Machine shops clamp work to the slotted tables of mills, drills and presses. Often one more clamping point is needed between fixtures that are already set up, where the end of the slot is blocked. Moving a fixture means aligning it again. These shops need a T-slot clamping bolt that goes into the slot from above, at any place along it.

One person fits it by hand and tightens the nut with one spanner; nothing else may be needed to hold the bolt. It must also come out from above. It works with the nuts, washers and strap clamps the shop already owns. Above the table surface nothing may be wider than the washer's bore, so that a clamp can lie low.

The bolt is used daily for years, among chips, coolant and oil. It is a mid-priced tool: buyers compare prices, but they will not accept a bolt that damages a table.

| Item | Target or limit |
|---|---|
| Volume | 10,000 a year |
| Table slot, size 22 to DIN 650 | throat 22.0 to 22.2 mm; undercut 37 to 40 mm wide, 16 to 18 mm high; lips 20 to 29 mm thick, edges broken 0.3 mm at most |
| Nut and washer | M20 x 2.5 nut, 30 mm high; washer 6 mm thick, bore 21 mm |
| Top of clamp above table | 20 to 50 mm, with two full threads showing above the nut |
| Free length of slot between fixtures | 60 mm |
| Working clamp force | 50 kN |
| Single overload | 75 kN, no lasting stretch |
| Mean pressure under the lips at 50 kN | 200 MPa at most |
| Life | 5,000 tightenings to 50 kN |

---

**1. What the slot and the clamp demand**

The head must pass a 22 mm throat, then bear under two lips that are 22 mm apart. It therefore has to be narrow one way and wide the other, and has to turn in between. The pull is 50 kN along the axis, 25 kN on each lip.

The nut also tries to spin the bolt. With friction of 0.12, the thread torque is 50 kN x 9.1 mm x 0.183, about 83 N·m. Something in the slot must resist that, since there is no second spanner.

**2. A one-piece bolt that turns to lock**

- A square-head T-bolt with a 35 mm head would press on the lips with only about 120 MPa. It enters only at the end of the slot, so it fails the main need.
- A drop-in nut with a loose stud enters from above, but it is two pieces. A stud screwed too far also bears on the slot floor and pushes the lips up.
- A bolt with a narrow head, turned under the lips, is one piece and has no such trap. It gives up bearing area, so the head's outline has to recover what it can.

**3. The head's outline: a parallelogram at 60 degrees**

The head is 35 mm across its end faces, which leaves 1 mm each side in the narrowest undercut, and about 0.5 mm at the corners once the bolt has turned to its stop. It is 21.7 mm across its entry faces, which pass the throat. The angle between the two pairs is still free:

- At 90 degrees the head is a rectangle and each shoulder is 21.7 mm long. In the widest throat the pressure is about 204 MPa, over the limit.
- At 45 degrees the shoulders are longer, but the head measures about 67 mm along the slot as it is lowered. It does not fit the 60 mm gap.
- At 60 degrees each shoulder is 21.7 / sin 60° = 25 mm long. The head is about 51 mm long when lowered and sweeps 54 mm as it turns.

After the edge breaks on lip and head, each contact strip is 5.9 mm wide. Two strips of 5.9 x 25 mm, less corners, give about 285 mm², so 50 kN makes about 175 MPa.

**4. Room to turn under the lips**

The head is 14 mm high from foot to shoulders. On the slot floor its shoulders lie 2 to 4 mm below the lips, so it turns freely. As a beam from the root to the middle of the contact strip, each side sees 25,000 N x 4.25 mm / (25 x 14² / 6 mm³), about 130 MPa. At a yield of 660 MPa the plain section holds; the notch at its roots governs and is still open.

A chamfer 2 mm high round the foot leads the head into the throat.

**5. A neck that turns 60 degrees and then stops**

The neck stays in the throat during the turn, so it does the stopping. It is a cone, 30 mm across at the head, cut by two pairs of flats 21.7 mm apart. One pair continues the entry faces; the other, the guide flats, is parallel to the end faces.

- The blunt corners between these flats would measure 25 mm across and jam. Relief flats 20 mm apart bring the widest place to 21.8 mm, which turns in 22 mm.
- The sharp corners reach far outside 11 mm radius. They meet the throat walls about 1 degree past the locked position, and up to about 1.6 degrees past it in a 22.2 mm throat.
- The locking turn is clockwise seen from the tip, the way the nut drags the bolt. Tightening holds it against its stop.

If shoulder friction gave no help, the stop would carry 83 N·m over a 19.4 mm arm, or 4.3 kN at each corner. Whether that dents the throat walls isn't shown: the contact pressure has to be worked out, and the corners blunted if it is too high.

The neck ends 17.5 mm above the shoulders, below the top of the thinnest lip. Only the shank comes above the table.

**6. Roots set back from a sharp lip**

The corner between shoulder and neck needs a radius; I use 1 mm. Placed at the guide flat, that radius would reach 11.85 mm from the centre plane, under a lip that starts at 11 mm. The lip would ride on it. A groove 3 mm high and 0.85 mm deep sets the root back, so the radius ends at 11 mm. At the stop, a degree or so past square, a quite sharp lip can still touch the far end of the radius, where it has risen less than 0.1 mm. That could mark the lip, so the grooves must go to 19 mm across, which isn't in the model yet.

The groove has a second job. Small remains of the head's top, up to 2 mm high, stand between the milled shoulders. At the stop they would catch under the lips if they were as wide as the guide flats. Set back to 20 mm across, they clear by about 0.6 mm or more. Their tops fall outward at 4 degrees, which leads the head back into the throat on removal.

**7. Length and thread**

The longest stack is lip 29, clamp 50, washer 6, nut 30 and two threads 5: 120 mm. The point has 4.2 mm of incomplete thread, so the bolt is 125 mm from shoulders to tip. The lowest nut face is at 20 + 20 + 6 = 46 mm. An 85 mm thread starts at 40 mm and covers it.

The plain shank is 18.4 mm across. Its 266 mm² exceeds the thread core's 221 mm², so it is not the weak section, and it clears the washer.

**8. Steel**

The thread core is 16.8 mm across. At 50 kN it carries 226 MPa of tension and about 90 MPa of shear from the torque, together about 275 MPa. At 75 kN that becomes about 412 MPa. Plain structural steel, with a yield of 345 MPa at this thickness, would stretch. I choose 42CrMo4, quenched and tempered to class 8.8 with a yield of 660 MPa. It hardens through these sections.

**9. Forged, then cut**

Milling from solid needs a 55 mm bar weighing about 2.6 kg for a bolt of under 0.4 kg. Cold heading is ruled out because the head is three shank diameters across its corners. Ten thousand a year pays for forging dies.

The dies part through the head's sharp corners, so all four sides draw. Foot and top need draft, and the working faces need stock for machining.

The thread is cut on the lathe, because the rolling available to us takes only cold-headed blanks. Its root radius is 0.36 mm, and it fades out over one turn at the shank.

**Making**

1. Heat a billet, draw down the shank, forge in closed dies and trim.
2. Face and centre the tip; the 3 mm centre hole supports the long shank.
3. Turn shank, cone and point; cut the thread.
4. Mill the foot and the parallelogram.
5. Mill guide flats, shoulders, grooves and reliefs, then the edge breaks, in an indexing fixture. The two shoulders must lie within 0.05 mm so that both bear.
6. Quench and temper after all cutting.
7. Deburr, blacken and oil. The coat is thin enough to need no room in the thread.
8. Check with thread and slot gauges; measure the shoulders again, as quenching can warp them; sample hardness and test the roots for cracks.

**Fitting on the table**

No parts are bought in; nut, washer and clamp are the user's.

1. Clean the slot and lower the head to the floor, entry faces along the slot.
2. Turn clockwise to the stop.
3. Pull up and feel both shoulders catch.
4. Add clamp, washer and nut; tighten to about 160 N·m, oiled, for 50 kN.
5. To remove, slacken the nut, let the bolt sink, turn it back and lift.

**Check against the brief**

| Target | Verdict |
|---|---|
| Volume 10,000 | Forging suits it; output and a mid-range price not shown until machining times and costs are worked out |
| Slot 22, in and out from above | Met: 21.7 mm to enter, 21.8 mm to turn, in 22.0 mm |
| One spanner | Met: the neck stops against the throat |
| Nut and washer | Met: M20 x 2.5; 20 mm thread through a 21 mm bore |
| Nothing wide above the table | Met: neck 17.5 mm, thinnest lip 20 mm |
| Clamp top 20 to 50 mm | Met at both ends, with two full threads showing; only 0.8 mm to spare at the upper end |
| Free length 60 mm | Met: 54 mm swept |
| 50 kN | Met in thread (275 of 660 MPa) and plain head section (130); root skin open, at about 930 |
| 75 kN once | Thread met, about 412 of 660 MPa; head roots open, at 1.5 x 930, about 1,400 MPa |
| 200 MPa under the lips | Met: about 175 MPa, 178 MPa in the widest throat |
| 5,000 tightenings | Fatigue of roots and cut thread to be worked out, then tested |
| No damage to the table | Open: groove width, neck corners and lip strength |
| Chips and coolant for years | Not shown: blackening resists rust only while oiled; to be tested in coolant, with a tougher coat if it rusts |

**Trade-offs and open points**

- The skin of the 1 mm roots is estimated at about 930 MPa at 50 kN, above yield. It should set slightly at the first tightening and then stay elastic. Before the life test, the strain there has to be worked out for 50 and 75 kN; if it is too high, the roots need a larger radius in deeper grooves.
- A cut thread has less fatigue life than a rolled one.
- The bearing area is smaller than a square head's. The table's lips may limit the load before the bolt does; the table maker must still say whether the thinnest take 50 kN. Until then the table maker's torque governs.

design.py (build123d, millimetres) builds the pieces and their assembly, and ends with product, the parts list, where each made piece names the folder of its shop programs. Its other words: order: each copy with the way it comes from, and how far; stands: false if it is held, hung or bolted down; mounted: what a wall, door or bench holds; part_of: the larger machine; yearly: how many are made in a year; spec: the ratings, loads, sizes and flows of such a product; tolerances: datums, sizes and fits that matter, by piece.

FILE: design.py
"""Rhombus-head T-slot bolt M20 x 125, class 8.8: it drops through a 22 slot and locks with a sixth of a turn clockwise."""
from math import cos, radians, sin, tan

from build123d import *


# Head, for T-slot 22 to DIN 650. Locked, the slot runs along Y.
HEAD_WIDTH = 35  # across the end faces, which stand clear in an undercut 37 to 40 wide
HEAD_HEIGHT = 14  # foot to shoulders, in an undercut 16 to 18 high; the foot is flat
ENTRY_WIDTH = 21.7  # across the entry faces, which pass the throat of 22 and stop the turn back
LOCK_ANGLE = 60  # between entry and end faces: the turn that locks the bolt
CORNER_RADIUS = 1.5
FOOT_CHAMFER = 2  # high
FOOT_ANGLE = 30  # from the upright
EDGE_BREAK = 0.3  # x 45 degrees, round the shoulders
BREAK_WIDTH = 26  # the edge breaks end this far apart, so that the cutter spares the roots
STEP = 2  # the top of the head stands this far over the milled shoulders, at the neck
STEP_SLOPE = 4  # it falls outward, and so leads the head back into the throat

# Neck
NECK_DIAMETER = 30  # of the cone, on the head
NECK_HEIGHT = 17.5  # over the shoulders; the thinnest lip is 20
NECK_FILLET = 0.8  # at the foot of the cone
LEDGE = 1  # x 45 degrees, from the top of the cone to the shank
GUIDE_WIDTH = 21.7  # across the guide flats, which stop the locking turn in the throat of 22
RELIEF_WIDTH = 20  # flats across the blunt corners let the neck turn in the throat
RELIEF_ANGLE = LOCK_ANGLE / 2  # from the guide flats
ROOT_RADIUS = 1  # under the head, where the shoulders meet the neck; ISO 885 asks 0.8
GROOVE_WIDTH = 20  # across the grooves at the root of the guide flats, which keep radius and steps clear of the lips
GROOVE_HEIGHT = 3  # as wide as the smallest cutter with that radius

# Shank, with thread M20 x 2.5 - 6g to ISO 261, right hand
LENGTH = 125  # shoulders to tip
THREAD = 20  # cut on the lathe instead of rolled
PITCH = 2.5
THREAD_LENGTH = 85
THREAD_DEPTH = 1.61  # with this root, the pitch diameter is 18.22
THREAD_RADIUS = 0.36  # of the root; ISO 965-1 asks 0.31 for class 8.8
THREAD_ANGLE = 60
SHANK_DIAMETER = 18.4
RUN_OUT = 2  # at each end of the thread the crests sink to the shank's diameter over this length
FADE_ANGLE = 20  # of the cone on which the root rises out of the shank, over one turn
TIP_DIAMETER = 14  # flat end inside a chamfer of 45 degrees
CENTRE_DIAMETER = 3  # centre hole in the tip
CENTRE_ANGLE = 60

HEAD_TOP = HEAD_HEIGHT + STEP
NECK_TOP = HEAD_HEIGHT + NECK_HEIGHT
TIP = HEAD_HEIGHT + LENGTH
THREAD_END = TIP - THREAD_LENGTH
POINT = TIP - (SHANK_DIAMETER - TIP_DIAMETER) / 2
CENTRE_DEPTH = CENTRE_DIAMETER / 2 / tan(radians(CENTRE_ANGLE / 2))
SPAN = 2 * HEAD_WIDTH  # reaches past the head's sharp corners


def head_top(radius):
    """Height of the head's sloping top at that radius."""
    return HEAD_TOP - (radius - NECK_DIAMETER / 2) * tan(radians(STEP_SLOPE))


def head_outline():
    """The rhombus: where the band between the end faces crosses the band between the entry faces."""
    with BuildSketch() as outline:
        Rectangle(HEAD_WIDTH, SPAN)
        Rectangle(ENTRY_WIDTH, SPAN, rotation=-LOCK_ANGLE, mode=Mode.INTERSECT)
        fillet(outline.vertices(), CORNER_RADIUS)
    return outline.sketch


def flats(width, height):
    """What is cut from both sides of the neck to leave that width, from the shoulders up, with round roots."""
    with BuildPart() as cut:
        with BuildSketch(Plane.XZ):
            with Locations((width / 2, HEAD_HEIGHT)):
                RectangleRounded(SPAN / 2, height, ROOT_RADIUS, align=Align.MIN)
            mirror(about=Plane.YZ)
        extrude(amount=SPAN / 2, both=True)
    return cut.part


def edge_breaks():
    """What the chamfer takes off the outer edges of both shoulders."""
    with BuildPart() as rim:
        outline = Pos(Z=HEAD_HEIGHT - EDGE_BREAK) * head_outline()
        extrude(outline, amount=EDGE_BREAK)
        extrude(outline, amount=EDGE_BREAK, taper=45, mode=Mode.SUBTRACT)
        Box(BREAK_WIDTH, SPAN, SPAN, mode=Mode.SUBTRACT)
    return rim.part


def thread_turn(cone_angle=0):
    """One turn of the thread's groove, rising from z = 0 and open a little past the crests."""
    root = THREAD / 2 - THREAD_DEPTH
    vee = root + THREAD_RADIUS - THREAD_RADIUS / sin(radians(THREAD_ANGLE / 2))  # where the flanks would meet
    rim = THREAD / 2 + 0.1
    mouth = (rim - vee) * tan(radians(THREAD_ANGLE / 2))
    with BuildPart() as groove:
        with BuildLine():
            Helix(PITCH / cos(radians(cone_angle)), PITCH, root, cone_angle=cone_angle)
        with BuildSketch(Plane.XZ) as section:
            Polygon((vee, 0), (rim, -mouth), (rim, mouth), align=None)
            fillet(section.vertices().sort_by(Axis.X)[0], THREAD_RADIUS)
        sweep(is_frenet=True)
    return groove.part


def make_bolt():
    with BuildPart() as bolt:
        # Head, neck, shank and point as one round body
        with BuildSketch(Plane.XZ) as half:
            Polygon(
                (0, 0),
                (SPAN / 2, 0),
                (SPAN / 2, head_top(SPAN / 2)),
                (NECK_DIAMETER / 2, HEAD_TOP),
                (SHANK_DIAMETER / 2 + LEDGE, NECK_TOP - LEDGE),
                (SHANK_DIAMETER / 2, NECK_TOP),
                (SHANK_DIAMETER / 2, THREAD_END - RUN_OUT),
                (THREAD / 2, THREAD_END),
                (THREAD / 2, POINT - RUN_OUT),
                (SHANK_DIAMETER / 2, POINT),
                (TIP_DIAMETER / 2, TIP),
                (CENTRE_DIAMETER / 2, TIP),
                (0, TIP - CENTRE_DEPTH),
                align=None,
            )
            fillet(half.vertices().sort_by_distance((NECK_DIAMETER / 2, HEAD_TOP))[0], NECK_FILLET)
        revolve(axis=Axis.Z)

        # The rhombus; its entry faces run on up the neck
        extrude(head_outline(), amount=TIP, mode=Mode.INTERSECT)
        foot = bolt.faces().sort_by(Axis.Z)[0]
        chamfer(foot.edges(), FOOT_CHAMFER * tan(radians(FOOT_ANGLE)), FOOT_CHAMFER, reference=foot)

        # Guide flats, their root grooves and the turning reliefs, down to the shoulders
        add(flats(GUIDE_WIDTH, NECK_HEIGHT + ROOT_RADIUS), mode=Mode.SUBTRACT)
        add(flats(GROOVE_WIDTH, GROOVE_HEIGHT), mode=Mode.SUBTRACT)
        add(flats(RELIEF_WIDTH, NECK_HEIGHT + ROOT_RADIUS), rotation=(0, 0, -RELIEF_ANGLE), mode=Mode.SUBTRACT)
        add(edge_breaks(), mode=Mode.SUBTRACT)

        # Thread: full turns up through the point, and one that fades out below them
        with Locations([(0, 0, THREAD_END + k * PITCH) for k in range(round(THREAD_LENGTH / PITCH))]):
            add(thread_turn(), mode=Mode.SUBTRACT)
        with Locations((0, 0, THREAD_END)):
            add(thread_turn(FADE_ANGLE), rotation=(180, 0, 0), mode=Mode.SUBTRACT)
    return bolt.part


if __name__ == "__main__":
    bolt = make_bolt()
    assembly = Compound(children=[
        Location((0, 0, 0)) * bolt,  # Bolt-1
    ])

SHOULDER = Vector((GUIDE_WIDTH + HEAD_WIDTH) / 4, ENTRY_WIDTH / 4, HEAD_HEIGHT)  # a point on each of these faces
GUIDE = Vector(GUIDE_WIDTH / 2, ENTRY_WIDTH / 4, HEAD_HEIGHT + NECK_HEIGHT / 3)
ENTRY = Vector(ENTRY_WIDTH / 2, 0, HEAD_HEIGHT / 2).rotate(Axis.Z, -LOCK_ANGLE)
RELIEF = Vector(RELIEF_WIDTH / 2, 0, GUIDE.Z).rotate(Axis.Z, -RELIEF_ANGLE)

product = {
    "name": "T-slot rhombus bolt M20 x 125",
    "yearly": 10000,
    "pieces": {
        "Bolt": {
            "folder": "bolt",
            "material": "alloy steel 42CrMo4",
            "finish": "blackened steel",
            "threads": [{"male": True, "d": THREAD, "pitch": PITCH, "from": [0, 0, TIP], "to": [0, 0, THREAD_END]}],
        },
    },
    "part_of": "machine table with T-slots",
    "stands": False,
    "mounted": ["Bolt-1"],
    "order": [{"put": ["Bolt-1"]}],
    "tolerances": {
        "Bolt": {
            "datums": [SHOULDER, GUIDE],
            "features": [
                {"at": SHOULDER.rotate(Axis.Z, 180), "place": 0.05},  # so that both shoulders bear
                {"at": GUIDE.rotate(Axis.Z, 180), "place": 0.1},
                *[{"at": at.rotate(Axis.Z, side), "place": 0.05} for at in (ENTRY, RELIEF) for side in (0, 180)],  # so that it enters and turns
            ],
        },
    },
    "spec": {
        "size": [HEAD_WIDTH, None, TIP],
        "grams": 375,
        "mates": [
            ["Bolt-1", "M20"],
            ["Bolt-1", "T-nut 22", [0, 0, HEAD_HEIGHT], [0, 1, 0]],  # a rhombus head for T-slot 22, with a T-nut's widths but not its full section
        ],
        "loads": [{"on": "Bolt-1", "newtons": 50000, "way": [0, 0, 1], "at": [0, 0, TIP - THREAD_LENGTH / 2]}],  # the nut's pull at about 160 Nm, oiled
    },
}
